Subject: Hand-operated cold laminator for wide prints

Hello,

We supply sign makers and print shops, and we need a cold roll laminator that presses self-adhesive film onto prints, decals and boards. It works by hand, without heat or mains power, and stands on its own wheels. We expect to sell 400 a year in the middle of the market: cost matters, but a bubbled print costs our customers more.

The film comes in 1,524 mm wide rolls on 76 mm cores. The machine should hold one roll of up to 13 kg. Work ranges from thin prints to boards 20 mm thick and 15 kg in weight. The film makers ask for about 0.5 N per mm of width, even from side to side. The operator must be able to correct work that runs off to one side, and the setting must then stay put. The rollers mustn't take a flat while the machine stands idle.

One person runs it, with no more than 60 N at the hand, and a 3 m print should go through within a minute. The work surface should be 650 to 850 mm above the floor, to suit our customers' benches.

The machine has to stand in a bay 2.2 m long and roll lengthways through a 700 mm door opening. It also crosses 1 in 8 ramps, sometimes with film on board, and must not tip. People will shove it along by one end with about 200 N. Please keep it under 130 kg.

Rollers get cut by knives, so a customer must be able to change one with ordinary hand tools. The machine lives indoors, in dry workshops.

Regards,
Product manager, finishing equipment

# The design

**What the film asks of the rollers**

The widest film is 1,524 mm. I make the rollers 1,600 mm long, which leaves 38 mm a side for work that goes in askew. At 0.5 N/mm the nip load is 0.5 x 1,600 = 800 N. A roller of this length weighs about 30 kg, so the upper one supplies some 300 N itself and each end has to add about 250 N.

The difficulty is bow. A roller pressed at its ends bends away in the middle, and the film bubbles there. An 80 mm roller with a 58 x 5 tube inside would be light, but its tube bows 5wL⁴/384EI = 0.69 mm at this load, and there are two of them. A 130 mm roller on a 108 x 5 tube bows 0.095 mm. That is small enough to correct in the rubber: each cover is 0.2 mm larger across at the middle than at the ends, so the two fill 0.2 mm between them.

The covers are silicone of 40 Shore A, 11 mm thick. Soft, thick rubber evens out what the crown leaves over.

**Opening for a board, then pressing it**

The upper roller must rise more than 20 mm, and must press at any height in between. An eccentric shaft with one lever would be quick, but it closes to a fixed height, so every board thickness would need a second adjustment. It also moves both ends alike, and so can't correct work that runs off. I use a screw at each end.

Each M10 x 1.5 screw runs in a nut held by a steel bridge on the side plate. Its tip carries a brass collar in the window of a sliding take-up bearing unit. Turned up, the collar lifts the unit; turned down, it presses on the window's floor. The collar has 2 mm of play there, so for one and a third turns the roller lies on the work under its own weight alone. That is the gentlest setting, and it is easy to feel. The lead angle is atan(1.5 / (π x 9.03)) = 3 degrees, under the friction angle of atan(0.1) = 5.7 degrees, so the thread holds its setting without a lock.

The unit rises until it meets the jam nut under the bridge, with 22.7 mm between the rollers. Left open, the rubber takes no flat.

Somebody will wring a knob. I allow 5 N m, which at a friction of 0.1 gives about 4 kN downward. Where the 25 mm journal enters its disc, 46.5 mm from the bearing's middle, that makes 4,060 x 46.5 / 1,543 = 122 MPa, about a third of the yield of S355.

**Cranking without gears**

A handwheel sits directly on the lower roller. One turn feeds π x 130 = 408 mm, so 3 m takes 7.4 turns. Gears would lower the effort but add turns and cost. The grip is 80 mm from the axis, so 50 N gives 4 N m. The upper roller follows through the work.

**Tables close to the rubber**

The tables lie at 764 mm, folded in one piece with their aprons from 1.52 mm sheet. Their edges stop 5.7 mm from the rubber. A 20 x 50 mm tube under each carries the span: 150 N at mid-length bends it FL³/48EI = 1.1 mm. The lower roller's top stands 19 mm above the tables, so work doesn't drag on their edges.

**A stand that carries no pressing force**

The pressing force closes through screw, bridge, side plate and bearings, and never reaches the stand. A four-post frame would put a rail across the front, at the operator's shins. I choose two T-shaped legs of 60 x 40 x 2 tube, tied by two rails in the plane of the posts.

The feet are 520 mm long, with the casters 240 mm from the middle. On feet of 400 mm, with the wheels chocked, a level push from front or back at the housings' tops would tip the machine at about 1,118 x 155 / 958 = 180 N, and people shove with 200 N. With the casters 60 mm further out at each end it takes about 1,128 x 215 / 958 = 250 N.

For a shove on one end I take 250 N. With the head's joints counted as hinges, each leg puts 125 x 0.662 = 83 N m into its two rail joints. The rails therefore end in solid shoes, bolted in folded brackets.

The film hangs on a 32 mm tube between two arms, 316 mm in front of the posts' centreline.

**Making 400 a year**

- **Sheet parts** are laser cut and folded, which needs little tooling: a mandrel for the narrow rail brackets and a long V tool for the tables. Each piece keeps to one bend radius, and holes must keep clear of the bends.
- **Stand:** stock tube is sawn, drilled and welded, with vents in the closed tubes, then powder coated.
- **Rollers:** discs and journals are welded into the tube first. The bearing seats are ground afterwards between centres, so welding distortion doesn't reach them.
- **Covers** are cast in a one-piece tube mould, which leaves no seam on the working face. The crown makes the mould's mouth narrower than its middle, so the roller is chilled until the rubber shrinks clear.
- **Small parts:** screws, nuts and collars are turned; guides and bridges are sawn, milled or drilled from bar.

Bearing units, knobs, handwheel, casters, foot plugs, roller stands and fasteners are bought. The units are self-aligning UCF205 below and UCT205 above, each locked on its journal by two set screws.

**Putting it together**

1. Weld the legs, housings, tables and roller cores; grind the seats, coat the parts and cast the covers.
2. Build the head: one housing, both rollers, the other housing, then the tables.
3. Slide on the bearing units, screw on the guides, and fit collars and screws. Centre the rollers and tighten the set screws last, so that no roller length has to match the housings closely.
4. Join the legs with the rails, lower the head onto them and bolt it.
5. Fit covers, arms, bar and handwheel.

**Check against the brief**

- **Film width and core:** met. The rollers are 1,600 mm long, and the 32 mm bar passes a 76 mm core. A 13 kg roll bends the bar by less than 2 mm. The bar lies in slots open at the top of the arms, so it lifts out with its two M8 screws only slackened. From plain holes the screws would have to come out, which lets bar and film drop.
- **20 mm boards:** met, with a 22.7 mm opening. A stiff board must be held level with the roller, 19 mm above the table.
- **15 kg on a table:** met for strength, with 147 x 1,615 / 4 / 2,309 = 26 MPa in the tube under the table against a yield of 235 MPa, and about 1 mm of sag. The tables are only 133 and 93 mm deep, so a long board also needs a trestle or a helper. One person runs the machine, so two bought roller stands, which aren't in the model yet, are to come with it, adjustable in height and set level with the roller's top, at 783 mm. Plain trestles won't do: at a friction of 0.3, a board dragged over them would add up to 0.3 x 147 x 65 / 80 = 36 N at the grip.
- **Even 0.5 N/mm:** to be tested. The crown suits this load only. At 800 N on each screw I estimate that the middle gets little more than half of what the ends get. Nothing on the screws shows the operator the 250 N an end yet; a spring with a mark, or the like, must be added before release.
- **Correcting the run and holding the setting:** met, by separate self-locking screws.
- **No flats:** met, if the operator leaves the rollers open.
- **60 N at the hand:** to be tested. It is 50 N if the work needs 4 N m.
- **3 m in a minute:** met at eight turns a minute.
- **Table height:** met, 764 mm.
- **2.2 m bay:** met, 1,913 mm with a caster pedal swung outward.
- **700 mm door:** met, about 640 mm. With film on the bar, a roll up to 150 mm across still passes.
- **1 in 8 ramp:** met by calculation. The centre of gravity is about 0.7 m up, so the slope shifts its line 87 mm and a 13 kg roll shifts it about 32 mm more. The wheels never come nearer than 220 mm to the middle.
- **200 N shove on an end:** not shown yet for strength. The 83 N m a leg is known, but the stress it causes in the rail bolts, the brackets and the post walls behind them must be worked out before release.
- **Under 130 kg:** met, 115 kg without the roller stands.
- **Roller change with hand tools:** met. The handwheel and covers come off, the bearings' set screws are slackened, the tables are taken off, and one housing is unbolted and slid off with its bearing units; nothing is pressed. A 30 kg roller needs two people.
- **Dry workshops:** met, as the steel is painted, primed, zinc-plated or blackened, apart from the bearing rings, the ground seats and the key, which need only a film of oil in dry rooms.
- **Cost:** not costed.

Production has one weak spot. The covers are slow to make: I estimate six hours in the mould, so 800 a year need two moulds, each filled in the morning and again in the evening to cure overnight: 2 x 2 x 250 days = 1,000.

**Open points**

The pressure across the width and the force at the hand are still to be tested. The strength of the rail joints and the cost have yet to be worked out, and the load mark on the screws and the roller stands have yet to be designed in.

design.py (build123d, millimetres) builds the pieces and their assembly, and ends with product, the parts list, where each made piece names the folder of its shop programs. Its other words: bodies: what moves as one, the first standing still; joins: how the copies of a body hold; joints: a tree, each at 0 in the pose drawn; holds_by: the pair that keeps a setting, or hand, or load; stops: copies that meet at the end of a range; loops: pins that close a linkage; order: each copy with the way it comes from, and how far; show: about six seconds of the product at work; along: threaded on before the wire is fixed; in_place: wound, tied or threaded where it sits; carries: the load of its use; yearly: how many are made in a year; spec: the ratings, loads, sizes and flows of such a product. Part 1 of 2:

FILE: design.py
"""Manual cold roll laminator, 1600 mm wide, on a wheeled stand."""
from math import radians, tan
from build123d import *

# Pieces at an end of the head have x sideways, y up and z outward; "_U" is measured outward from a housing's inner face.
BEND_R = 2
CLEAR = {4: 4.5, 6: 6.6, 8: 9}  # clearance holes
CLINCH_D, WELD_NUT_D = {4: 5.4, 6: 8.7}, 12.5  # holes for clinch nuts and for DIN 929 M10
WASHER_T, VENT_D = 1.6, 5  # a vent lets hot air out of a tube that is welded shut
ON_BASE, HANGING = (Align.CENTER, Align.CENTER, Align.MIN), (Align.CENTER, Align.CENTER, Align.MAX)

# Rollers
ROLL_D, ROLL_L, GAP = 130, 1600, 20
ROLL_CROWN = 0.2  # on the diameter: makes up for the cores' bow at a nip load of 0.5 N/mm
SQUEEZE = 1  # of both covers together, with 800 N on each screw
CORE_D, CORE_WALL = 108, 5  # cold-drawn tube, EN 10305-1
DISC_SEAT_D, DISC_D, DISC_T, DISC_U, DISC_BORE, VENT_R = 99, 98.96, 12, -14, 25, 35
NIP_Y, LOWER_Z = 20, 718
UPPER_Z = LOWER_Z + ROLL_D + GAP
SPIGOT_D, SHOULDER_D, SHOULDER_U = 25.05, 30, 2  # the shoulder stays clear of the bearings
SEAT_D, JOURNAL_END_U = 24.99, 57  # h6, a sliding fit in a UC205 insert bearing
RELIEF_W, RELIEF_DEPTH, CENTRE_D = 2, 0.3, 5  # for grinding between centres
DRIVE_D, DRIVE_END_U = 19.98, 105  # for a 20 H7 hub
KEY_W, KEY_L, KEY_U, KEYWAY_DEPTH = 6, 25, 87, 3.5  # DIN 6885 A 6 x 6 x 25
WHEEL_D, HUB_D, HUB_L, CRANK_R, GRIP_L, SET_SCREW_U = 200, 45, 35, 80, 80, 82

# Housings
INNER_X, HEAD_Z = 810, 662
HOUSING_W, HOUSING_D, HOUSING_H, KNEE_H, SLOPE_Y = 65, 345, 296, 173, -44
PLATE_T, RIM_T, COVER_T, LIP_W, LIP_GAP = 6.35, 2.28, 1.21, 20, 1
RIM_W, RIM_R = HOUSING_W - COVER_T, BEND_R + RIM_T
BASE_L, BASE_LIP_L, BASE_LIP_Y = HOUSING_D - 2 * RIM_T, 80, 108
OUTLINE = [Vector(p) for p in [(HOUSING_D / 2, 0), (HOUSING_D / 2, HOUSING_H), (SLOPE_Y, HOUSING_H),
                               (-HOUSING_D / 2, KNEE_H), (-HOUSING_D / 2, 0)]]
SLOT_W, SLOT_BOTTOM = 66, 785
SLOT_TOP = 905
JOURNAL_HOLE_D, DRIVE_HOLE_D = 34, 24
SCREW_U = HOUSING_W / 2
SCREW_X, DISC_SEAT_Z = INNER_X + SCREW_U, INNER_X + DISC_U - DISC_T

# Bearing units to JIS B 1557, each with a sealed, self-aligning UC205 insert that two set screws lock on its journal
BEARING_ID, RING_D, RING_W, RING_BACK, RING_SCREW_AT = 25, 34, 34.1, 14.3, 14.8  # the last two from the balls
RACE_R, RACE_W, SEAL_D, MOUTH_D, INSERT_W = 22.5, 15, 40, 49, 17
FLANGE_W, FLANGE_T, FLANGE_PITCH, FLANGE_HOLE_D, BOSS_D, BOSS_L, BALLS_AT = 95, 14, 70, 12, 68, 27, 16  # UCF205
BLOCK_W, BLOCK_H, BLOCK_T, WAY_SPAN, WAY_W = 89, 51, 24, 76, 12  # UCT205 and its ways
EYE_W, EYE_TOP, EYE_D, EYE_T, EYE_HOLE_D, WINDOW_W, WINDOW_H = 51, 62, 32, 10, 19, 32, 16  # UCT205's eye for the screw
SEAT_WASHER_T = 2

# Guides and adjusting screws
WAY_PLAY = 0.15  # a side
GUIDE_W, GUIDE_L, GUIDE_Y, GUIDE_Z, GUIDE_PITCH = 25, 100, 52, 862, 50
GUIDE_T, GUIDE_EDGE = SCREW_U - PLATE_T + WAY_W / 2 - WAY_PLAY, WAY_SPAN / 2 + WAY_PLAY - GUIDE_Y
REBATE_EDGE, REBATE_DEPTH = BLOCK_W / 2 + 1 - GUIDE_Y, GUIDE_T - WAY_W + 2 * WAY_PLAY
BRIDGE_L, BRIDGE_W, BRIDGE_T = 90, 50, 15
NUT_FLANGE_D, NUT_FLANGE_T = 28, 3
NUT_D, NUT_PITCH, NUT_L, JAM_NUT_H = 16, 1.5, 25, 8
NUT_RELIEF_D, NUT_RELIEF_W, NUT_HOLE_D, SPANNER_D, SPANNER_PCD = 13.7, 3, 19, 3, 21
SCREW_D, SCREW_PITCH, STEM_L, THREAD_L, THREAD_CHAMFER = 10, 1.5, 89, 84, 0.7
END_D, END_L, KNOB_SEAT_L, PIN_D, COLLAR_PIN_D, PIN_AT = 7.97, 12, 17, 3, 2.5, 7  # a cross pin is under a third of its shaft
FREE_ZONE = 2  # the collar's play in the window
COLLAR_D, COLLAR_L, PAD_D, PAD_H, END_BORE, END_DEPTH = 30, WINDOW_H - FREE_ZONE, 14, 2, 8, 11
COLLAR_RIM_T, COLLAR_HUB_D = 3, 18  # the hub is slim enough to be cross-drilled in one pass
COLLAR_PIN_AT = PIN_AT + END_DEPTH - END_L
KNOB_D, KNOB_H, KNOB_T, KNOB_HUB_D, KNOB_HUB_H = 63, 35, 14, 24, 11
LOBES = 7
TOP_Z, COLLAR_Z = HEAD_Z + HOUSING_H, UPPER_Z + EYE_TOP - EYE_T
SCREW_Z, JAM_NUT_Z = COLLAR_Z - END_DEPTH + END_L, TOP_Z - RIM_T - BRIDGE_T - JAM_NUT_H
LIFT = JAM_NUT_Z - UPPER_Z - EYE_TOP

# Tables
TABLE_Z, APRON_Y = 764, 168
TABLE_T, NIP_OPENING = 1.52, 110  # each edge lies 5.7 from the rubber
TABLE_L, APRON_H = 2 * INNER_X - 1, TABLE_Z - HEAD_Z
FRONT_W = APRON_Y + NIP_Y - NIP_OPENING / 2
REAR_W = APRON_Y - NIP_Y - NIP_OPENING / 2
TIE_Y, TIE_L = 82, 2 * (INNER_X - RIM_T)
TABLE_HOLES = [(36, -22), (36, -68)]  # from the table's outer corner

# Stand
LEG_X, TUBE_W, TUBE_H, TUBE_R = 850, 40, 60, 3
TUBE_WALL, RAIL_WALL, BAR_WALL, CLIP_SHEET, MOUNT_Y = 2, 1.5, 2, 1.9, 110
FOOT_L, FOOT_Z, PLUG_T, CASTER_Y, WELD_NUT_H = 520, 74, 3, 240, 8
SADDLE_L, SADDLE_W, SADDLE_H, SADDLE_T, SADDLE_R, SADDLE_CUT = 350, 52, 37, 3.04, 3, (60, 13)
POST_Z = FOOT_Z + TUBE_H
POST_L, POST_HOLE_D, POST_HOLE_Z = HEAD_Z - SADDLE_T - POST_Z, 8, 247
RAIL_H, RAIL_W, RAIL_ZS = 50, 20, (176, 422)
BRACKET_H, SHOE_L, SHOE_H = 58, 40, 54
BRACKET_L = 32  # leaves 1.5 diameters beside the outer bolt
SHOE_W, SHOE_R, BRACKET_PLAY = 25, 2.5, 0.25
BRACKET_W = SHOE_W + 2 * (BRACKET_PLAY + CLIP_SHEET)
POST_X = LEG_X - TUBE_W / 2
RAIL_L = 2 * (POST_X - CLIP_SHEET - SHOE_L)
RAIL_BOLTS = [(15, 0), (23, 12)]  # from the post and above the rail's middle
ARM_X, ARM_T, ARM_Z, ARM_H, ARM_ROOT, ARM_TIP = LEG_X - SADDLE_W / 2 + SADDLE_T, 6.35, 620, 40, -60, -338
ARM_BOLT_YS, ARM_BOLT_Z = (-80, -140), 642
BAR_D, BAR_Y, BAR_Z = 32, -316, 644
BAR_PLUG_D, BAR_PLUG_L, BAR_PLUG_T = 27.8, 18, 2
BAR_L = 2 * (ARM_X - BAR_PLUG_T)
TYRE_D, TYRE_W, TRAIL, CROWN_D, CROWN_Z, CROWN_H = 50, 20, 20, 36, 53, 10
PEDAL_PIVOT, PEDAL_TRAVEL, BRAKED = (25, 0, 55), 8, (1, 2)
CASTERS = [(-LEG_X, -CASTER_Y, 90), (-LEG_X, CASTER_Y, 95), (LEG_X, -CASTER_Y, 20), (LEG_X, CASTER_Y, -70)]


def edge_plane(p, q):
    """On a housing's outer face: x along the edge from p to q, y inward."""
    return Plane((p + q) / 2 + (0, 0, RIM_W), x_dir=q - p, z_dir=(0, 0, 1))


RIM_SCREWS = [tuple(edge_plane(*OUTLINE[i:i + 2]).from_local_coords((along, LIP_W / 2)))[:2] for i, along in enumerate((0, -62, 0, 0))]
BASE_SCREWS = [(-120, LIP_W / 2), (95, LIP_W / 2)]
LOWER_AXIS = (NIP_Y, LOWER_Z - HEAD_Z)
SEAT_HOLES = [tuple(p.position)[:2] for p in GridLocations(FLANGE_PITCH, FLANGE_PITCH, 2, 2)]
PLATE_TAPS = {10: [(NIP_Y + x, LOWER_Z - HEAD_Z + y) for x, y in SEAT_HOLES],
              6: [(NIP_Y + s * GUIDE_Y, GUIDE_Z - HEAD_Z + k * GUIDE_PITCH / 2) for s in (-1, 1) for k in (-1, 1)]}
RING_SCREWS = [Rot(0, 0, turn) * Pos(0, 0, RING_SCREW_AT) * Rot(-90, 0, 0) for turn in (-60, 60)]
TABLE_SCREWS = [(s * (APRON_Y - x), APRON_H + y) for s in (-1, 1) for x, y in TABLE_HOLES]


# ---- Stock and shapes that several pieces share

def round_tube(d, wall, length):
    with BuildPart() as p:
        Cylinder(d / 2, length)
        Hole(d / 2 - wall)
    return p.part


def box_tube(w, h, wall, length):
    """Along x; w across, h upright."""
    with BuildPart() as p:
        with BuildSketch(Plane.YZ):
            RectangleRounded(w, h, TUBE_R)
            offset(amount=-wall, mode=Mode.SUBTRACT)
        extrude(amount=length / 2, both=True)
    return p.part


def vented_tube(length):
    """The section of the rails and ties."""
    with BuildPart() as p:
        add(box_tube(RAIL_W, RAIL_H, RAIL_WALL, length))
        with Locations((0, 0, -RAIL_H / 2)):
            Hole(VENT_D / 2, RAIL_WALL)
    return p.part


def angle_section(w, h, t):
    """Folded sheet with its outer corner at the origin: w along +x, h along -y."""
    with BuildSketch() as s:
        Polygon((0, 0), (0, -h), (t, -h), (t, -t), (w, -t), (w, 0), align=None)
        fillet(s.vertices().sort_by_distance((t, -t))[0], BEND_R)
        fillet(s.vertices().sort_by_distance((0, 0))[0], BEND_R + t)
    return s.sketch


def channel_section(w, h, t, r):
    """Folded sheet with its back on the x axis and its legs along -y."""
    with BuildSketch() as s:
        Rectangle(w, h, align=(Align.CENTER, Align.MAX))
        with Locations((0, -t)):
            Rectangle(w - 2 * t, h, align=(Align.CENTER, Align.MAX), mode=Mode.SUBTRACT)
        fillet(s.vertices().group_by(Axis.Y)[1], r)
        fillet(s.vertices().group_by(Axis.Y)[-1], r + t)
    return s.sketch


def housing_face(inset=0):
    with BuildSketch() as s:
        Polygon(*[(p.X, p.Y or -inset) for p in OUTLINE], align=None)
        fillet(s.vertices().filter_by_position(Axis.Y, 1, HOUSING_H), RIM_R)
        if inset:
            offset(amount=-inset)
    return s.sketch


def lip(length):
    """A mitred flange that the cover is screwed to, with its bend."""
    end, mitre = length / 2, LIP_W - RIM_R
    with BuildPart() as p:
        with BuildSketch(Plane.YZ):
            add(angle_section(LIP_W, RIM_R + 1, RIM_T))
        extrude(amount=end, both=True)
        with BuildSketch():
            Polygon((-end, 0), (end, 0), (end, RIM_R), (end - mitre, LIP_W), (mitre - end, LIP_W), (-end, RIM_R), align=None)
        extrude(amount=-RIM_R - 1, mode=Mode.INTERSECT)
        split(bisect_by=Plane.XY.offset(-RIM_R))
    return p.part


def rim_straights():
    """The rim's four flat walls, from the rear bottom to the front bottom."""
    ways = [(q - p).normalized() for p, q in zip(OUTLINE, OUTLINE[1:])]
    setback = [0, *[RIM_R * tan(radians(a.get_angle(b)) / 2) for a, b in zip(ways, ways[1:])], 0]
    return [(OUTLINE[i] + way * setback[i], OUTLINE[i + 1] - way * setback[i + 1]) for i, way in enumerate(ways)]


# ---- Rollers

def make_roller_cover(d=ROLL_D):
    """Silicone of 40 Shore A, crowned as a parabola."""
    # Cast seamless in a one-piece tube, true to the bearing seats, where a roller maker would wrap and grind it
    end, rim = ROLL_L / 2, (d - ROLL_CROWN) / 2
    with BuildPart() as p:
        with BuildSketch(Plane.XZ):
            with BuildLine():
                Polyline((rim, -end), (CORE_D / 2, -end), (CORE_D / 2, end), (rim, end))
                Bezier((rim, end), (rim + ROLL_CROWN, 0), (rim, -end))
            make_face()
        revolve()
    return p.part


def make_roller_core():
    """Each end is bored to a step that its disc seats on."""
    with BuildPart() as p:
        add(round_tube(CORE_D, CORE_WALL, ROLL_L))
        with Locations(Plane.XY.offset(DISC_SEAT_Z), (-Plane.XY).offset(DISC_SEAT_Z)):
            Cylinder(DISC_SEAT_D / 2, ROLL_L / 2 - DISC_SEAT_Z, align=ON_BASE, mode=Mode.SUBTRACT)
    return p.part


def make_end_disc():
    with BuildPart() as p:
        Cylinder(DISC_D / 2, DISC_T, align=HANGING)
        Hole(DISC_BORE / 2)
        chamfer(p.faces().sort_by(Axis.Z)[-1].edges(), 0.5)
        with Locations((VENT_R, 0)):
            Hole(VENT_D / 2)
    return p.part


def journal_steps(drive):
    """Diameter, start and end of each step."""
    steps = [(SPIGOT_D, DISC_U - DISC_T, DISC_U), (SHOULDER_D, DISC_U, SHOULDER_U), (SEAT_D, SHOULDER_U, JOURNAL_END_U)]
    return steps + [(DRIVE_D, JOURNAL_END_U, DRIVE_END_U)] * drive


def make_journal(drive=False):
    """Its seats are ground last, with the welded roller between centres."""
    steps = journal_steps(drive)
    with BuildPart() as p:
        for d, start, end in steps:
            with Locations((0, 0, start)):
                Cylinder(d / 2, end - start, align=ON_BASE)
        ends = p.edges().filter_by(GeomType.CIRCLE).group_by(Axis.Z)
        seat_end = p.edges().filter_by_position(Axis.Z, JOURNAL_END_U, JOURNAL_END_U).sort_by(SortBy.LENGTH)[-1]
        chamfer({*ends[0], *ends[-1], seat_end}, 1)
        for d, start, _ in steps[2:]:
            with Locations((0, 0, start)):
                add(make_ring(d - 2 * RELIEF_DEPTH, SHOULDER_D, RELIEF_W), mode=Mode.SUBTRACT)
        with Locations((0, 0, steps[-1][2])):
            Cone(0, CENTRE_D / 2, CENTRE_D / 2 / tan(radians(30)), align=HANGING, mode=Mode.SUBTRACT)
    return p.part


def make_drive_journal():
    with BuildPart() as p:
        add(make_journal(drive=True))
        with BuildSketch(Plane.XZ.offset(KEYWAY_DEPTH - DRIVE_D / 2)):
            with Locations((0, KEY_U)):
                SlotOverall(KEY_L, KEY_W, rotation=90)
        extrude(amount=-KEY_W, mode=Mode.SUBTRACT)
    return p.part


# ---- Housings

def make_side_plate():
    with BuildPart() as p:
        with BuildSketch():
            add(housing_face(RIM_T))
            with Locations((NIP_Y, (SLOT_TOP + SLOT_BOTTOM) / 2 - HEAD_Z)):
                SlotOverall(SLOT_TOP - SLOT_BOTTOM, SLOT_W, rotation=90, mode=Mode.SUBTRACT)
            with Locations(LOWER_AXIS):
                Circle(JOURNAL_HOLE_D / 2, mode=Mode.SUBTRACT)
            with Locations(*TABLE_SCREWS):
                Circle(CLEAR[6] / 2, mode=Mode.SUBTRACT)
        extrude(amount=PLATE_T)
        for size, places in PLATE_TAPS.items():
            with Locations(*places):
                Hole(size / 2)  # M10 and M6
    return p.part


def make_right_rim():
    with BuildPart() as p:
        with BuildSketch():
            add(housing_face())
            add(housing_face(RIM_T), mode=Mode.SUBTRACT)
        extrude(amount=RIM_W - RIM_R)
        for a, b in rim_straights():
            with Locations(edge_plane(a, b)):
                add(lip((b - a).length - 2 * LIP_GAP))
        with Locations(*[(x, y, RIM_W) for x, y in RIM_SCREWS]):
            Hole(CLINCH_D[4] / 2, RIM_T)
        with Locations(Plane.XZ * Pos(NIP_Y, SCREW_U, -HOUSING_H)):
            Hole(NUT_HOLE_D / 2, RIM_T)
    return p.part


def make_left_rim():
    return mirror(make_right_rim(), Plane.YZ)


def make_base():
    with BuildPart() as p:
        with Locations((0, 0, PLATE_T)):
            Box(BASE_L, RIM_T, RIM_W - RIM_R - PLATE_T, align=(Align.CENTER, Align.MIN, Align.MIN))
        with Locations((-BASE_LIP_Y, 0, RIM_W), (BASE_LIP_Y, 0, RIM_W)):
            add(lip(BASE_LIP_L))
        with Locations(*[(s * x, y, RIM_W) for x, y in BASE_SCREWS for s in (-1, 1)]):
            Hole(CLINCH_D[4] / 2, RIM_T)  # for either hand
        with Locations(*[Plane.XZ * Pos(s * MOUNT_Y, LEG_X - INNER_X) for s in (-1, 1)]):
            Hole(CLEAR[8] / 2)
    return p.part


def make_left_cover():
    with BuildPart() as p:
        with BuildSketch():
            add(housing_face())
            with Locations(*RIM_SCREWS, *BASE_SCREWS):
                Circle(CLEAR[4] / 2, mode=Mode.SUBTRACT)
        extrude(amount=COVER_T)
    return p.part


def make_right_cover():
    with BuildPart() as p:
        add(make_left_cover())
        with Locations(LOWER_AXIS):
            Hole(DRIVE_HOLE_D / 2)
    return p.part


def make_bridge():
    """Upright, under the rim: x outward from the screw."""
    with BuildPart() as p:
        with Locations((PLATE_T - SCREW_U, 0, 0)):
            Box(BRIDGE_W, BRIDGE_L, BRIDGE_T, align=(Align.MIN, Align.CENTER, Align.MAX))
        Hole(NUT_D / 2)  # M16 x 1.5
    return p.part


# ---- Pressure setting

def make_guide():
    """Its tongue runs in a way of the UCT205."""
    with BuildPart() as p:
        with Locations((GUIDE_EDGE, 0, 0)):
            Box(GUIDE_W, GUIDE_L, GUIDE_T, align=(Align.MIN, Align.CENTER, Align.MIN))
            Box(REBATE_EDGE - GUIDE_EDGE, GUIDE_L, REBATE_DEPTH, align=(Align.MIN, Align.CENTER, Align.MIN), mode=Mode.SUBTRACT)
        with GridLocations(0, GUIDE_PITCH, 1, 2):
            Hole(CLEAR[6] / 2)
    return p.part


def make_nut_bush():
    with BuildPart() as p:
        with BuildSketch(Plane.XZ):
            Polygon((0, -NUT_L), (NUT_D / 2 - 1, -NUT_L), (NUT_D / 2, 1 - NUT_L), (NUT_D / 2, -NUT_RELIEF_W), (NUT_RELIEF_D / 2, -NUT_RELIEF_W),
                    (NUT_RELIEF_D / 2, 0), (NUT_FLANGE_D / 2, 0), (NUT_FLANGE_D / 2, NUT_FLANGE_T), (0, NUT_FLANGE_T), align=None)
        revolve()
        chamfer(p.faces().sort_by(Axis.Z)[-1].edges(), 0.5)
        Hole(SCREW_D / 2)  # M10
        with PolarLocations(SPANNER_PCD / 2, 2):
            Hole(SPANNER_D / 2)  # for a face spanner
    return p.part


def make_adjusting_screw():
    with BuildPart() as p:
        Cylinder(SCREW_D / 2, STEM_L + KNOB_SEAT_L, align=ON_BASE)  # M10, and plain h9 in the knob
        chamfer(p.faces().sort_by(Axis.Z)[0].edges(), THREAD_CHAMFER)
        Cylinder(END_D / 2, END_L, align=HANGING)
        ends = p.edges().filter_by(GeomType.CIRCLE).group_by(Axis.Z)
        chamfer(ends[0] + ends[-1], 0.5)
        for pin, z in ((COLLAR_PIN_D, -PIN_AT), (PIN_D, STEM_L + PIN_AT)):
            with Locations(Plane.YZ * Pos(0, z)):
                Hole(pin / 2)
    return p.part


def make_collar():
    """A cup on the screw's tip: its rim lifts the take-up unit, its pad presses it down."""
    with BuildPart() as p:
        Cylinder(COLLAR_D / 2, COLLAR_RIM_T, align=HANGING)
        chamfer(p.faces().sort_by(Axis.Z)[-1].edges(), 0.5)
        Cylinder(COLLAR_HUB_D / 2, COLLAR_L - PAD_H, align=HANGING)
        Cylinder(PAD_D / 2, COLLAR_L, align=HANGING)
        Hole(END_BORE / 2, END_DEPTH)
        with Locations(Plane.YZ * Pos(0, -COLLAR_PIN_AT)):
            Hole(COLLAR_PIN_D / 2)
    return p.part


# ---- Tables

def make_table(width):
    """Top and apron in one fold, along x."""
    with BuildPart() as p:
        with BuildSketch(Plane.YZ):
            add(angle_section(width, APRON_H, TABLE_T))
        extrude(amount=TABLE_L / 2, both=True)
    return p.part


def make_table_end(width):
    with BuildPart() as p:
        with BuildSketch() as s:
            with Locations((TABLE_T, -TABLE_T)):
                Rectangle(width - TABLE_T, APRON_H - TABLE_T, align=(Align.MIN, Align.MAX))
            fillet(s.vertices(), 4)
            with Locations(*TABLE_HOLES):
                Circle(CLINCH_D[6] / 2, mode=Mode.SUBTRACT)
        extrude(amount=RIM_T)
    return p.part


def make_front_table():
    return make_table(FRONT_W)


def make_rear_table():
    return make_table(REAR_W)


def make_front_table_end():
    return make_table_end(FRONT_W)


def make_rear_table_end():
    return make_table_end(REAR_W)


def make_tie():
    return vented_tube(TIE_L)


# ---- Stand

def make_foot():
    with BuildPart() as p:
        add(box_tube(TUBE_W, TUBE_H, TUBE_WALL, FOOT_L))
        with Locations((0, 0, -TUBE_H / 2)), GridLocations(2 * CASTER_Y, 0, 2, 1):
            Hole(WELD_NUT_D / 2, TUBE_WALL)
    return p.part


def make_post():
    with BuildPart() as p:
        add(box_tube(TUBE_H, TUBE_W, TUBE_WALL, POST_L))
        with Locations((POST_HOLE_Z - POST_Z - POST_L / 2, 0)):
            Hole(POST_HOLE_D / 2)
    return p.part

def make_saddle():
    """Its back on z = 0, its length along y; the flange at -x takes the arm."""
    end, (cut_l, cut_h) = SADDLE_L / 2, SADDLE_CUT
    with BuildPart() as p:
        with BuildSketch(Plane.XZ):
            add(channel_section(SADDLE_W, SADDLE_H, SADDLE_T, SADDLE_R))
        extrude(amount=end, both=True)
        with BuildSketch(Plane.YZ):
            Polygon((end, 0), (-end, 0), (-end, cut_h - SADDLE_H), (cut_l - end, -SADDLE_H), (end - cut_l, -SADDLE_H), (end, cut_h - SADDLE_H), align=None)
        extrude(amount=SADDLE_W, both=True, mode=Mode.INTERSECT)
        with GridLocations(0, 2 * MOUNT_Y, 1, 2):
            Hole(CLEAR[8] / 2)
        with Locations(*[Plane.YZ * Pos(s * y, ARM_BOLT_Z - HEAD_Z, -SADDLE_W / 2) for y in ARM_BOLT_YS for s in (-1, 1)]):
            Hole(CLEAR[8] / 2, SADDLE_T)  # for either hand
    return p.part


def make_rail_bracket():
    """A U with its back on the post at x = 0; z = 0 is the rail's middle."""
    with BuildPart() as p:
        with BuildSketch(Plane((0, 0, RAIL_H / 2), x_dir=(0, -1, 0), z_dir=(0, 0, 1))):
            add(channel_section(BRACKET_W, BRACKET_L, CLIP_SHEET, BEND_R))
        extrude(amount=-BRACKET_H)
        with Locations(*[Plane.XZ * Pos(-x, z) for x, z in RAIL_BOLTS]):
            Hole(CLEAR[6] / 2)
    return p.part


def make_rail_shoe():
    """Solid, so that the bolts can clamp it; it bears on the bracket's back."""
    with BuildPart() as p:
        with BuildSketch(Plane.XY.offset(RAIL_H / 2)):
            with Locations((-CLIP_SHEET - SHOE_L / 2, 0)):
                RectangleRounded(SHOE_L, SHOE_W, SHOE_R)
        extrude(amount=-SHOE_H)
        with Locations(*[Plane.XZ * Pos(-x, z) for x, z in RAIL_BOLTS]):
            Hole(CLEAR[6] / 2)
    return p.part


def make_rail():
    return vented_tube(RAIL_L)


def make_bar_arm():
    step, under_saddle = -SADDLE_L / 2 - 2, round(HEAD_Z - SADDLE_T - SADDLE_R - ARM_Z - 1)  # clears the saddle's bend
    with BuildPart() as p:
        with BuildSketch() as s:
            Polygon((ARM_ROOT, 0), (ARM_ROOT, under_saddle), (step, under_saddle), (step - 4, ARM_H), (ARM_TIP, ARM_H), (ARM_TIP, 10), (BAR_Y, 0), align=None)
            fillet(s.vertices(), 2)
            with Locations(*[(y, ARM_BOLT_Z - ARM_Z) for y in ARM_BOLT_YS]):
                Circle(CLEAR[8] / 2, mode=Mode.SUBTRACT)
            with Locations((BAR_Y, BAR_Z - ARM_Z + ARM_H / 2)):
                SlotCenterToCenter(ARM_H, CLEAR[8], rotation=90, mode=Mode.SUBTRACT)  # open at the top, so that the bar lifts out
        extrude(amount=ARM_T)
    return p.part


def make_front_bar():
    return round_tube(BAR_D, BAR_WALL, BAR_L)


def make_bar_plug():
    with BuildPart() as p:
        Cylinder(BAR_PLUG_D / 2, BAR_PLUG_L, align=HANGING)
        chamfer(p.faces().sort_by(Axis.Z)[0].edges(), 1)
        Cylinder(BAR_D / 2, BAR_PLUG_T, align=ON_BASE)
        Hole(8 / 2)  # M8
    return p.part


# ---- Bought parts

def make_knob_hub():
    with BuildPart() as p:
        Cylinder(KNOB_HUB_D / 2, KNOB_HUB_H, align=ON_BASE)
        Cylinder(9, KNOB_H - 10, align=ON_BASE)  # moulded in
        Hole(SCREW_D / 2, KNOB_SEAT_L + 1)
        with Locations(Plane.YZ * Pos(0, PIN_AT)):
            Hole(PIN_D / 2)
    return p.part


def make_knob():
    with BuildPart() as p:
        with BuildSketch(Plane.XY.offset(KNOB_H - KNOB_T)) as s:
            Circle(KNOB_D / 2)
            with PolarLocations(KNOB_D / 2 + 4, LOBES):
                Circle(8, mode=Mode.SUBTRACT)
            fillet(s.vertices(), 6)
        extrude(amount=KNOB_T)
        fillet(p.edges().filter_by(Plane.XY), 4.5)
        with BuildSketch(Plane.XZ):
            Polygon((0, KNOB_HUB_H), (KNOB_HUB_D / 2, KNOB_HUB_H), (14.5, KNOB_HUB_H + 1), (16, KNOB_H - KNOB_T), (0, KNOB_H - KNOB_T), align=None)
        revolve()
        Hole(9, KNOB_H - 10)
    return p.part


def make_handwheel():
    """A disc handwheel with the spindle of its grip; z = 0 is the hub's outer face."""
    with BuildPart() as p:
        with BuildSketch(Plane.XZ):
            Rectangle(HUB_D / 2, HUB_L, align=(Align.MIN, Align.MAX))
            Rectangle(WHEEL_D / 2 - 8, 6, align=(Align.MIN, Align.MAX))
            with Locations((WHEEL_D / 2 - 8, -5)):
                RectangleRounded(16, 22, 7)
        revolve()
        with Locations((CRANK_R, 0, 0)):
            Cylinder(8, 8, align=ON_BASE)
            Cylinder(5, GRIP_L, align=ON_BASE)
            with Locations((0, 0, GRIP_L)):
                Cylinder(7, 4, align=ON_BASE)
        Hole(20 / 2)
        Box(KEY_W, 12.8, 2 * HUB_L, align=(Align.CENTER, Align.MIN, Align.CENTER), mode=Mode.SUBTRACT)
        with Locations(Plane.XZ * Pos(0, SET_SCREW_U - DRIVE_END_U, -HUB_D / 2)):
            Hole(6 / 2, HUB_D / 2)  # M6
    return p.part


def make_grip():
    with BuildPart() as p:
        with Locations((0, 0, 8.2)):
            Cone(9, 13, GRIP_L, align=ON_BASE)
        fillet(p.faces().sort_by(Axis.Z)[-1].edges(), 4)
        with Locations((0, 0, GRIP_L + 8.2)):
            CounterBoreHole(5.1, 7.3, 8.4)
    return p.part


def make_key():
    with BuildPart() as p:
        with BuildSketch(Plane.XZ):
            SlotOverall(KEY_L, KEY_W, rotation=90)
        extrude(amount=-KEY_W)
    return p.part


def make_ring(bore, outside, width):
    with BuildPart() as p:
        Cylinder(outside / 2, width, align=ON_BASE)
        Hole(bore / 2)
    return p.part


def make_insert_ring():
    """A UC205's inner ring with its balls; these lie on z = 0 in all pieces of a bearing unit."""
    with BuildPart() as p:
        Sphere(RACE_R - 0.05)
        Cylinder(RACE_R, RACE_W, mode=Mode.INTERSECT)
        with Locations((0, 0, -RING_BACK)):
            Cylinder(RING_D / 2, RING_W, align=ON_BASE)
        Hole(BEARING_ID / 2)
        with Locations(*RING_SCREWS):
            Cylinder(6 / 2, RING_D, align=ON_BASE, mode=Mode.SUBTRACT)  # M6
    return p.part


def insert_room():
    # A unit's housing is drawn in one with the outer ring and seals, and aligns in the race instead of round that ring
    with BuildPart() as p:
        Cylinder(MOUTH_D / 2, RING_W)
        Cylinder(MOUTH_D / 2, INSERT_W, mode=Mode.SUBTRACT)
        Cylinder(SEAL_D / 2, RING_W)
        Sphere(RACE_R)
    return p.part


def make_flange_unit():
    with BuildPart() as p:
        with BuildSketch(Plane.XY.offset(-BALLS_AT)):
            RectangleRounded(FLANGE_W, FLANGE_W, (FLANGE_W - FLANGE_PITCH) / 2)
            with Locations(*SEAT_HOLES):
                Circle(FLANGE_HOLE_D / 2, mode=Mode.SUBTRACT)
        extrude(amount=FLANGE_T)
        with Locations((0, 0, -BALLS_AT)):
            Cylinder(BOSS_D / 2, BOSS_L, align=ON_BASE)
        add(insert_room(), mode=Mode.SUBTRACT)
    return p.part


def make_take_up_unit():
    with BuildPart() as p:
        with BuildSketch():
            Rectangle(BLOCK_W, BLOCK_H)
            Circle(BOSS_D / 2)
            Rectangle(EYE_W, EYE_TOP, align=(Align.CENTER, Align.MIN))
            with Locations((0, EYE_TOP - EYE_T - WINDOW_H / 2)):
                Rectangle(WINDOW_W, WINDOW_H, mode=Mode.SUBTRACT)
        extrude(amount=BLOCK_T / 2, both=True)
        with Locations(Plane.XZ.offset(-EYE_TOP)):
            Cylinder(EYE_D / 2, EYE_T, align=ON_BASE)
            Cylinder(EYE_HOLE_D / 2, EYE_T, align=ON_BASE, mode=Mode.SUBTRACT)
        with GridLocations(BLOCK_W, 0, 2, 1):
            Box(BLOCK_W - WAY_SPAN, BLOCK_H, WAY_W, mode=Mode.SUBTRACT)
        add(insert_room(), mode=Mode.SUBTRACT)
    return p.part


def make_foot_plug():
    # Its ribs are drawn as one face, pressed flat in the tube
    with BuildPart() as p:
        with BuildSketch():
            RectangleRounded(TUBE_W, TUBE_H, TUBE_R)
        extrude(amount=PLUG_T)
        fillet(p.faces().sort_by(Axis.Z)[-1].edges(), 1)
        with BuildSketch():
            RectangleRounded(TUBE_W - 2 * TUBE_WALL, TUBE_H - 2 * TUBE_WALL, TUBE_R - TUBE_WALL)
            Rectangle(TUBE_W - 10, TUBE_H - 10, mode=Mode.SUBTRACT)
        extrude(amount=-14)
    return p.part


def make_caster_stem():
    """Caster pieces stand on the floor, the swivel on the z axis."""
    with BuildPart() as p:
        with BuildSketch(Plane.XY.offset(CROWN_Z + CROWN_H)):
            RegularPolygon(22 / 2, 6, major_radius=False)
        extrude(amount=FOOT_Z - WELD_NUT_H - CROWN_Z - CROWN_H)
        with Locations((0, 0, CROWN_Z)):
            Cylinder(10 / 2, FOOT_Z + 7 - CROWN_Z, align=ON_BASE)  # M10 x 15
            Cylinder(8, 2, align=HANGING)
    return p.part


def make_caster_fork():
    with BuildPart() as p:
        with Locations((0, 0, CROWN_Z)):
            Cylinder(CROWN_D / 2, CROWN_H, align=ON_BASE)
        fillet(p.faces().sort_by(Axis.Z)[-1].edges(), 4)
        with BuildSketch(Plane.XZ.offset(12), Plane.XZ.offset(-14)) as s:
            Polygon((-11, 59), (-11, 47), (TRAIL - 11, 38), (TRAIL - 6, 18), (TRAIL + 6, 18), (TRAIL + 8, 42), (TRAIL + 11, 59), align=None)
            fillet(s.vertices(), 5)
        extrude(amount=2)
        with Locations(Plane.XZ * Pos(TRAIL, TYRE_D / 2)):
            Cylinder(3, 31)
        Hole(5.05)
    return p.part


def make_caster_wheel():
    with BuildPart() as p:
        with Locations(Plane.XZ * Pos(TRAIL, TYRE_D / 2)):
            Cylinder(TYRE_D / 2, TYRE_W)
            fillet(p.edges().filter_by(GeomType.CIRCLE), 6)
            Cylinder(8, 23.6)
            Hole(3.05)
    return p.part


def make_caster_pedal():
    with BuildPart() as p:
        with BuildSketch(Plane.XZ):
            Polygon((20, 59), (20, 52), (32, 52), (43, 41), (49, 47), (57, 39), (59, 41), (52, 54), (36, 60), align=None)
        extrude(amount=11.9, both=True)
    return p.part


def make_nut(d, across, height):
    with BuildPart() as p:
        with BuildSketch():
            RegularPolygon(across / 2, 6, major_radius=False)
        extrude(amount=height)
        Hole(d / 2)
    return p.part


def make_collared_nut(d, across, height, collar_d, overall):
    """A lock nut with its insert, or a weld nut with its pilot."""
    with BuildPart() as p:
        add(make_nut(d, across, height))
        Cylinder(collar_d / 2, overall, align=ON_BASE)
        Hole(d / 2)
    return p.part


def make_clinch_nut(d, outside, height):
    with BuildPart() as p:
        Cylinder(outside / 2, height, align=ON_BASE)
        Cylinder(CLINCH_D[d] / 2, 0.9, align=HANGING)
        Hole(d / 2)
    return p.part


def make_hex_bolt(d, length, across, height):
    with BuildPart() as p:
        with BuildSketch():
            RegularPolygon(across / 2, 6, major_radius=False)
        extrude(amount=height)
        Cylinder(d / 2, length, align=HANGING)
    return p.part


def make_screw(d, length, head_d, head_h, dome, key):
    with BuildPart() as p:
        Cylinder(head_d / 2, head_h, align=ON_BASE)
        fillet(p.faces().sort_by(Axis.Z)[-1].edges(), dome)
        Cylinder(d / 2, length, align=HANGING)
        with BuildSketch(Plane.XY.offset(head_h)):
            RegularPolygon(key / 2, 6, major_radius=False)
        extrude(amount=-head_h / 2, mode=Mode.SUBTRACT)
    return p.part


def make_set_screw(length):
    with BuildPart() as p:
        Cylinder(6 / 2, length, align=HANGING)
        with BuildSketch():
            RegularPolygon(3 / 2, 6, major_radius=False)
        extrude(amount=-2.5, mode=Mode.SUBTRACT)
    return p.part


# ---- Assembly

SIDES = (-1, 1)
ALONG_X = Plane.YZ.location
FLIP = Rot(180, 0, 0)


def side(s, x, y, z):
    """An upright frame at the left (-1) or right (1) end, its x outward."""
    return Location((s * x, y, z), (0, 0, 90 - 90 * s))


def wall(s, y, z, u=0):
    """A frame on a housing, its z outward."""
    return side(s, INNER_X + u, y, z) * ALONG_X


def flat(s, x, thickness, y, z):
    """For a flat piece that lies the same way round at both ends, from x outward."""
    return Location((s * x + min(s, 0) * thickness, y, z)) * ALONG_X


def over(s, z):
    """On an adjusting screw's axis."""
    return side(s, SCREW_X, NIP_Y, z)


LOWER_RINGS = [wall(s, NIP_Y, LOWER_Z, PLATE_T + BALLS_AT) for s in SIDES]
UPPER_RINGS = [wall(s, NIP_Y, UPPER_Z, SCREW_U) * Rot(0, 0, 180) for s in SIDES]
LOCKS = [at * hole * Pos(0, 0, SEAT_D / 2 + 6) for at in LOWER_RINGS + UPPER_RINGS for hole in RING_SCREWS]

if __name__ == "__main__":
    cover, core, disc, journal = make_roller_cover(), make_roller_core(), make_end_disc(), make_journal()
    plate, base, bridge = make_side_plate(), make_base(), make_bridge()
    guide, bush, screw, collar = make_guide(), make_nut_bush(), make_adjusting_screw(), make_collar()
    front_end, rear_end, tie = make_front_table_end(), make_rear_table_end(), make_tie()
    foot, post, saddle, arm, bar_plug = make_foot(), make_post(), make_saddle(), make_bar_arm(), make_bar_plug()
    bracket, shoe, rail, foot_plug = make_rail_bracket(), make_rail_shoe(), make_rail(), make_foot_plug()
    knob, knob_hub = make_knob(), make_knob_hub()
    stem, fork, tyre, pedal = make_caster_stem(), make_caster_fork(), make_caster_wheel(), make_caster_pedal()
    flange_unit, take_up_unit, ring, ring_screw = make_flange_unit(), make_take_up_unit(), make_insert_ring(), make_set_screw(6)
    collar_pin, knob_pin = round_tube(COLLAR_PIN_D, 0.5, COLLAR_HUB_D), round_tube(PIN_D, 0.6, KNOB_HUB_D)  # as fitted, the slot closed
    clinch4, clinch6, jam_nut = make_clinch_nut(4, 7.9, 2), make_clinch_nut(6, 11, 4), make_nut(NUT_D, 24, JAM_NUT_H)
    nut6, nut8 = make_collared_nut(6, 10, 5.2, 8.7, 7), make_collared_nut(8, 13, 6.8, 11.3, 9.2)
    weld_nut = make_collared_nut(10, 17, WELD_NUT_H, WELD_NUT_D - 0.1, WELD_NUT_H + 1.15)
    washer6, washer8, bolt8 = make_ring(6.4, 12, WASHER_T), make_ring(8.4, 16, WASHER_T), make_hex_bolt(8, 20, 13, 5.3)
    cap6 = {length: make_screw(6, length, 10, 6, 0.5, 5) for length in (16, 40)}
    cap10, washer10 = make_screw(10, 25, 16, 10, 0.9, 8), make_ring(10.5, 20, SEAT_WASHER_T)
    cap8, button6 = make_screw(8, 20, 13, 8, 0.7, 6), make_screw(6, 40, 10.5, 3.3, 2.7, 4)
    button4 = make_screw(4, 6, 7.6, 2.2, 1.9, 2.5)

    roller_ends = [(s, z) for z in (LOWER_Z, UPPER_Z) for s in SIDES]
    seat_screws = [wall(s, NIP_Y, LOWER_Z, PLATE_T + FLANGE_T) * Pos(x, y) for s in SIDES for x, y in SEAT_HOLES]
    rail_ends = [side(s, POST_X, 0, z) for z in RAIL_ZS for s in SIDES]
    rail_bolts = [Location((s * (POST_X - x), 0, z + up), (90, 0, 0)) for z in RAIL_ZS for s in SIDES for x, up in RAIL_BOLTS]
    casters = [Location((x, y, 0), (0, 0, swivel)) for x, y, swivel in CASTERS]
    guides = [wall(s, NIP_Y, GUIDE_Z, PLATE_T) * Rot(0, 0, turn) * Pos(GUIDE_Y, 0) for s in SIDES for turn in (0, 180)]
    tables = [Location((0, -APRON_Y, TABLE_Z)), Location((0, APRON_Y, TABLE_Z), (0, 0, 180))]
    table_bolts = [wall(s, y, HEAD_Z + z) for s in SIDES for y, z in TABLE_SCREWS]
    cover_screws = [wall(s, y, HEAD_Z + z, RIM_W) for s in SIDES for y, z in RIM_SCREWS + BASE_SCREWS]
    mounts = [Location((s * LEG_X, k * MOUNT_Y, HEAD_Z)) for s in SIDES for k in SIDES]
    arm_bolts = [side(s, ARM_X, y, ARM_BOLT_Z) * ALONG_X for s in SIDES for y in ARM_BOLT_YS]
    drive = wall(1, NIP_Y, LOWER_Z)
    key_y = DRIVE_D / 2 - KEYWAY_DEPTH

    assembly = Compound(children=[
        *[Location((s * LEG_X, 0, FOOT_Z + TUBE_H / 2), (0, 0, 90)) * foot for s in SIDES],  # Foot
        *[Location((s * LEG_X, 0, POST_Z + POST_L / 2), (0, -90, 0)) * post for s in SIDES],  # Post
        *[side(s, LEG_X, 0, HEAD_Z) * saddle for s in SIDES],  # Saddle
        *[at * bracket for at in rail_ends],  # Rail bracket
        *[at * shoe for at in rail_ends],  # Rail shoe
        *[Location((0, 0, z)) * rail for z in RAIL_ZS],  # Rail
        *[at * Pos(0, 0, BRACKET_W / 2) * button6 for at in rail_bolts],  # Rail bolt
        *[at * FLIP * Pos(0, 0, BRACKET_W / 2) * nut6 for at in rail_bolts],  # Rail nut
        *[Location((s * LEG_X, k * FOOT_L / 2, FOOT_Z + TUBE_H / 2), (-90 * k, 0, 0)) * foot_plug for s in SIDES for k in SIDES],  # Foot plug
        *[Location((x, y, FOOT_Z - WELD_NUT_H)) * weld_nut for x, y, _ in CASTERS],  # Weld nut
        *[at * stem for at in casters],  # Caster stem
        *[at * fork for at in casters],  # Caster fork
        *[at * tyre for at in casters],  # Caster wheel
        *[casters[i] * pedal for i in BRAKED],  # Caster pedal
        *[flat(s, ARM_X, ARM_T, 0, ARM_Z) * arm for s in SIDES],  # Bar arm
        *[at * Pos(0, 0, -SADDLE_T) * FLIP * bolt8 for at in arm_bolts],  # Arm bolt
        *[at * Pos(0, 0, ARM_T) * nut8 for at in arm_bolts],  # Arm nut
        Location((0, BAR_Y, BAR_Z)) * ALONG_X * make_front_bar(),  # Front bar-1
        *[side(s, BAR_L / 2, BAR_Y, BAR_Z) * ALONG_X * bar_plug for s in SIDES],  # Bar plug
        *[side(s, ARM_X + ARM_T, BAR_Y, BAR_Z) * ALONG_X * cap8 for s in SIDES],  # Bar screw
        *[flat(s, INNER_X, PLATE_T, 0, HEAD_Z) * plate for s in SIDES],  # Side plate
        wall(-1, 0, HEAD_Z) * make_left_rim(),  # Left rim-1
        wall(1, 0, HEAD_Z) * make_right_rim(),  # Right rim-1
        *[wall(s, 0, HEAD_Z) * base for s in SIDES],  # Base
        *[over(s, TOP_Z - RIM_T) * bridge for s in SIDES],  # Bridge
        flat(-1, INNER_X + RIM_W, COVER_T, 0, HEAD_Z) * make_left_cover(),  # Left cover-1
        flat(1, INNER_X + RIM_W, COVER_T, 0, HEAD_Z) * make_right_cover(),  # Right cover-1
        *[at * Pos(0, 0, -RIM_T) * FLIP * clinch4 for at in cover_screws],  # Cover nut
        *[at * Pos(0, 0, COVER_T) * button4 for at in cover_screws],  # Cover screw
        *[at * Pos(0, 0, -SADDLE_T) * FLIP * bolt8 for at in mounts],  # Mounting bolt
        *[at * Pos(0, 0, RIM_T) * washer8 for at in mounts],  # Mounting washer
        *[at * Pos(0, 0, RIM_T + WASHER_T) * nut8 for at in mounts],  # Mounting nut
        tables[0] * make_front_table(),  # Front table-1
        tables[1] * make_rear_table(),  # Rear table-1
        *[tables[0] * flat(s, TIE_L / 2, RIM_T, 0, 0) * front_end for s in SIDES],  # Front table end
        *[tables[1] * flat(-s, TIE_L / 2, RIM_T, 0, 0) * rear_end for s in SIDES],  # Rear table end
        *[Location((0, NIP_Y + k * TIE_Y, TABLE_Z - TABLE_T - RAIL_H / 2)) * tie for k in SIDES],  # Tie
        *[at * Pos(0, 0, -RIM_T) * FLIP * clinch6 for at in table_bolts],  # Clinch nut
        *[at * Pos(0, 0, PLATE_T) * washer6 for at in table_bolts],  # Table washer
        *[at * Pos(0, 0, PLATE_T + WASHER_T) * cap6[16] for at in table_bolts],  # Table screw
        *[Location((0, NIP_Y, z)) * ALONG_X * cover for z in (LOWER_Z, UPPER_Z)],  # Roller cover
        *[Location((0, NIP_Y, z)) * ALONG_X * core for z in (LOWER_Z, UPPER_Z)],  # Roller core
        *[wall(s, NIP_Y, z, DISC_U) * disc for s, z in roller_ends],  # End disc
        *[wall(s, NIP_Y, z) * journal for s, z in roller_ends if (s, z) != (1, LOWER_Z)],  # Journal
        drive * make_drive_journal(),  # Drive journal-1

        *[at * flange_unit for at in LOWER_RINGS],  # Flange unit
        *[at * ring for at in LOWER_RINGS],  # Flange ring

        *[wall(s, NIP_Y, UPPER_Z, SCREW_U) * take_up_unit for s in SIDES],  # Take-up unit
        *[at * ring for at in UPPER_RINGS],  # Take-up ring
        *[at * ring_screw for at in LOCKS],  # Ring screw
        *[at * washer10 for at in seat_screws],  # Seat washer
        *[at * Pos(0, 0, SEAT_WASHER_T) * cap10 for at in seat_screws],  # Seat screw
        *[at * guide for at in guides],  # Guide
        *[at * Pos(0, k * GUIDE_PITCH / 2, GUIDE_T) * cap6[40] for at in guides for k in SIDES],  # Guide screw
        *[over(s, TOP_Z) * bush for s in SIDES],  # Nut bush
        *[over(s, JAM_NUT_Z) * jam_nut for s in SIDES],  # Jam nut
        *[over(s, SCREW_Z) * screw for s in SIDES],  # Adjusting screw
        *[over(s, COLLAR_Z) * collar for s in SIDES],  # Collar
        *[over(s, SCREW_Z - PIN_AT) * ALONG_X * collar_pin for s in SIDES],  # Collar pin
        *[over(s, SCREW_Z + STEM_L) * knob for s in SIDES],  # Knob
        *[over(s, SCREW_Z + STEM_L) * knob_hub for s in SIDES],  # Knob hub
        *[over(s, SCREW_Z + STEM_L + PIN_AT) * ALONG_X * knob_pin for s in SIDES],  # Knob pin
        drive * Pos(0, key_y, KEY_U) * make_key(),  # Key-1
        drive * Pos(0, 0, DRIVE_END_U) * make_handwheel(),  # Handwheel-1
        drive * Pos(CRANK_R, 0, DRIVE_END_U) * make_grip(),  # Grip-1
        drive * Location((0, key_y + KEY_W + 10, SET_SCREW_U), (-90, 0, 0)) * make_set_screw(10),  # Set screw-1
    ])


# ---- Product

PAINT, PRIMER, ZINC, BLACK = "#cfd0c9 paint", "dark grey paint", "zinc steel", "blackened steel"
S235, DC01, FREE_CUTTING = "mild steel S235", "steel DC01", "free-cutting steel 11SMnPb30"
CASTER = "swivel caster, 50 mm wheel, M10 x 15 stem, 50 kg, two with wheel brake"
KNOB = "lobed knob 63, phenolic with a projecting steel hub for pinning, bore 10 H7"
HANDWHEEL = "disc handwheel 200 with steel hub and revolving grip, bore 20 H7 with keyway"
FLANGE_UNIT, TAKE_UP_UNIT = "flange bearing unit UCF205, sealed, bore 25", "take-up bearing unit UCT205, sealed, bore 25"
UP, DOWN, FRONT, REAR = [0, 0, 1], [0, 0, -1], [0, -1, 0], [0, 1, 0]
OUT = [[-1, 0, 0], [1, 0, 0]]
ENDS = ("left", "right")
JOURNALS = ["Journal-1", "Drive journal-1", "Journal-2", "Journal-3"]
RIMS, COVERS = ["Left rim-1", "Right rim-1"], ["Left cover-1", "Right cover-1"]
TABLES = ("Front table", "Rear table")
TURN = 360 / SCREW_PITCH  # degrees of a knob for a millimetre
PRESSED = -(GAP + FREE_ZONE + SQUEEZE) * TURN  # where the rubber stops a hand


def made(material, finish, *names, **more):
    return {n: {"folder": n.lower().replace(" ", "_"), "material": material, "finish": finish, **more} for n in names}


def bought(finish, parts):
    return {n: {"bought": name, "finish": finish} for n, name in parts.items()}


def thread(male, d, pitch, z0, z1):
    return {"male": male, "d": d, "pitch": pitch, "from": [0, 0, z0], "to": [0, 0, z1]}


def one(piece, i):
    return f"{piece}-{i + 1}"


def lot(piece, i, count):
    """The i-th lot of so many copies."""
    return [one(piece, i * count + k) for k in range(count)]


def put(copies, way=None, travel=40):
    return {"put": [copies] if isinstance(copies, str) else copies, **({"from": way, "travel": travel} if way else {})}


def group(name, *steps):
    return {"group": name, "steps": list(steps)}


def roller(i):
    return ([one("Roller cover", i), one("Roller core", i)] + JOURNALS[2 * i:2 * i + 2]
            + lot("End disc", i, 2) + lot(("Flange ring", "Take-up ring")[i], 0, 2) + lot("Ring screw", i, 4))


def on_fork(i, name, at, **more):
    """A hinge across a caster's fork."""
    x, y, swivel = CASTERS[i]
    return {"name": name, "type": "hinge", "on": f"fork {i + 1}", "moves": name, **more,
            "at": Vector(at).rotate(Axis.Z, swivel) + (x, y, 0), "axis": Vector(0, 1, 0).rotate(Axis.Z, swivel)}


def end_steps(i):
    """Table screws, bearings, guides and pressure screw of one housing."""
    return [put(lot("Table washer", i, 4), OUT[i], 70), put(lot("Table screw", i, 4), OUT[i], 80),
            put([one("Flange unit", i), one("Flange ring", i)], OUT[i], 120), put(lot("Seat washer", i, 4), OUT[i], 50), put(lot("Seat screw", i, 4), OUT[i], 70),
            put([one("Take-up unit", i), one("Take-up ring", i)], OUT[i], 70),
            *[{"put": [guide], "path": [[0, 10 * k * SIDES[i], 0], [70 * SIDES[i], 0, 0]]} for guide, k in zip(lot("Guide", i, 2), (1, -1))],
            put(lot("Guide screw", i, 4), OUT[i], 70),
            put(one("Collar", i), OUT[i], 50), put(f"@{ENDS[i]} screw", UP, 70), put(one("Collar pin", i), OUT[i], 50)]


product = {
    "name": "Manual cold roll laminator, 1600 mm, on a wheeled stand",
    "yearly": 400,
    "pieces": {
        **made(S235, PAINT, "Foot", "Post", "Rail", "Rail shoe", "Tie", "Bar arm", "Front bar", "Bar plug", "Side plate"),
        **made(DC01, PAINT, "Saddle", "Rail bracket", "Left rim", "Right rim", "Base", "Left cover", "Right cover",
               "Front table", "Rear table", "Front table end", "Rear table end"),
        **made(S235, PAINT, "Bridge", threads=[thread(False, NUT_D, NUT_PITCH, 0, -BRIDGE_T)]),
        **made("silicone", "#b5341c rubber", "Roller cover"),
        **made(S235, PRIMER, "Roller core", "End disc"),
        **made("structural steel S355", PRIMER, "Journal", "Drive journal"),
        **made(S235, BLACK, "Guide"),
        **made("brass C360", "brass", "Collar"),
        **made(FREE_CUTTING, BLACK, "Nut bush", threads=[thread(True, NUT_D, NUT_PITCH, -NUT_RELIEF_W, -NUT_L),
                                                         thread(False, SCREW_D, SCREW_PITCH, NUT_FLANGE_T, -NUT_L)]),
        **made("alloy steel 42CrMo4", BLACK, "Adjusting screw", threads=[thread(True, SCREW_D, SCREW_PITCH, 0, THREAD_L)]),
        **bought(ZINC, {"Rail bolt": "ISO7380 M6x40", "Rail nut": "ISO7040 M6", "Bar screw": "ISO4762 M8x20", "Cover screw": "ISO7380 M4x6",
                        "Mounting washer": "ISO7089 M8", "Mounting nut": "ISO7040 M8", "Table washer": "ISO7089 M6", "Clinch nut": "CLINCH M6",
                        "Cover nut": "CLINCH M4", "Jam nut": "ISO4035 M16x1.5", "Guide screw": "ISO4762 M6x40", "Seat washer": "ISO7089 M10"}),
        **bought(BLACK, {"Arm bolt": "ISO4017 M8x20", "Arm nut": "ISO7040 M8", "Mounting bolt": "ISO4017 M8x20", "Table screw": "ISO4762 M6x16",
                         "Seat screw": "ISO4762 M10x25", "Ring screw": "ISO4026 M6x6", "Set screw": "ISO4026 M6x10"}),
        **{f"{n} unit": {"bought": unit, "material": "cast iron", "finish": "dark grey paint", "grams": 650}
           for n, unit in (("Flange", FLANGE_UNIT), ("Take-up", TAKE_UP_UNIT))},
        **{f"{n} ring": {"bought": unit, "material": "bearing steel 100Cr6", "finish": "steel", "grams": 150,
                         "threads": [{"male": False, "d": 6, "pitch": 1, "from": (hole * Pos(0, 0, BEARING_ID / 2)).position,
                                      "to": (hole * Pos(0, 0, RING_D / 2)).position} for hole in RING_SCREWS]}
           for n, unit in (("Flange", FLANGE_UNIT), ("Take-up", TAKE_UP_UNIT))},
        "Collar pin": {"bought": "spring pin ISO 8752 2.5 x 18", "material": "spring steel", "finish": BLACK},
        "Knob pin": {"bought": "spring pin ISO 8752 3 x 24", "material": "spring steel", "finish": BLACK},
        "Key": {"bought": "parallel key DIN 6885 A 6 x 6 x 25", "material": "steel C45", "finish": "steel"},
        "Knob": {"bought": KNOB, "material": "bakelite", "finish": "black plastic"},
        "Knob hub": {"bought": KNOB, "material": FREE_CUTTING, "finish": BLACK},
        # The handwheel's hub and the grip's spindle are steel
        "Handwheel": {"bought": HANDWHEEL, "material": "bakelite", "finish": "black plastic", "grams": 650,
                      "threads": [{"male": False, "d": 6, "pitch": 1, "from": [0, 12.8, SET_SCREW_U - DRIVE_END_U], "to": [0, HUB_D / 2, SET_SCREW_U - DRIVE_END_U]}]},
        "Grip": {"bought": HANDWHEEL, "material": "bakelite", "finish": "black plastic"},
        "Foot plug": {"bought": "ribbed tube plug 60 x 40", "material": "HDPE", "finish": "black plastic"},
        "Weld nut": {"bought": "weld nut DIN 929 M10", "material": S235, "finish": PAINT, "threads": [thread(False, 10, 1.5, 0, WELD_NUT_H)]},
        "Caster stem": {"bought": CASTER, "material": S235, "finish": ZINC, "threads": [thread(True, 10, 1.5, FOOT_Z - WELD_NUT_H, FOOT_Z + 7)]},
        "Caster fork": {"bought": CASTER, "material": S235, "finish": ZINC},
        "Caster pedal": {"bought": CASTER, "material": S235, "finish": ZINC},
        "Caster wheel": {"bought": CASTER, "material": "PA6", "finish": "black plastic"},
    },
    "bodies": {
        "frame": [],
        "lower roller": roller(0) + ["Key-1", "Handwheel-1", "Set screw-1"],
        "grip": ["Grip-1"],
        **{f"{ENDS[i]} block": [one("Take-up unit", i)] for i in (0, 1)},
        "upper roller": roller(1),
        **{f"{ENDS[i]} screw": [one(p, i) for p in ("Adjusting screw", "Collar", "Collar pin", "Knob", "Knob hub", "Knob pin")] for i in (0, 1)},
        **{f"fork {i + 1}": [one("Caster fork", i)] for i in range(4)},
        **{f"pedal {k + 1}": [one("Caster pedal", k)] for k in (0, 1)},
        **{f"wheel {i + 1}": [one("Caster wheel", i)] for i in range(4)},
    },
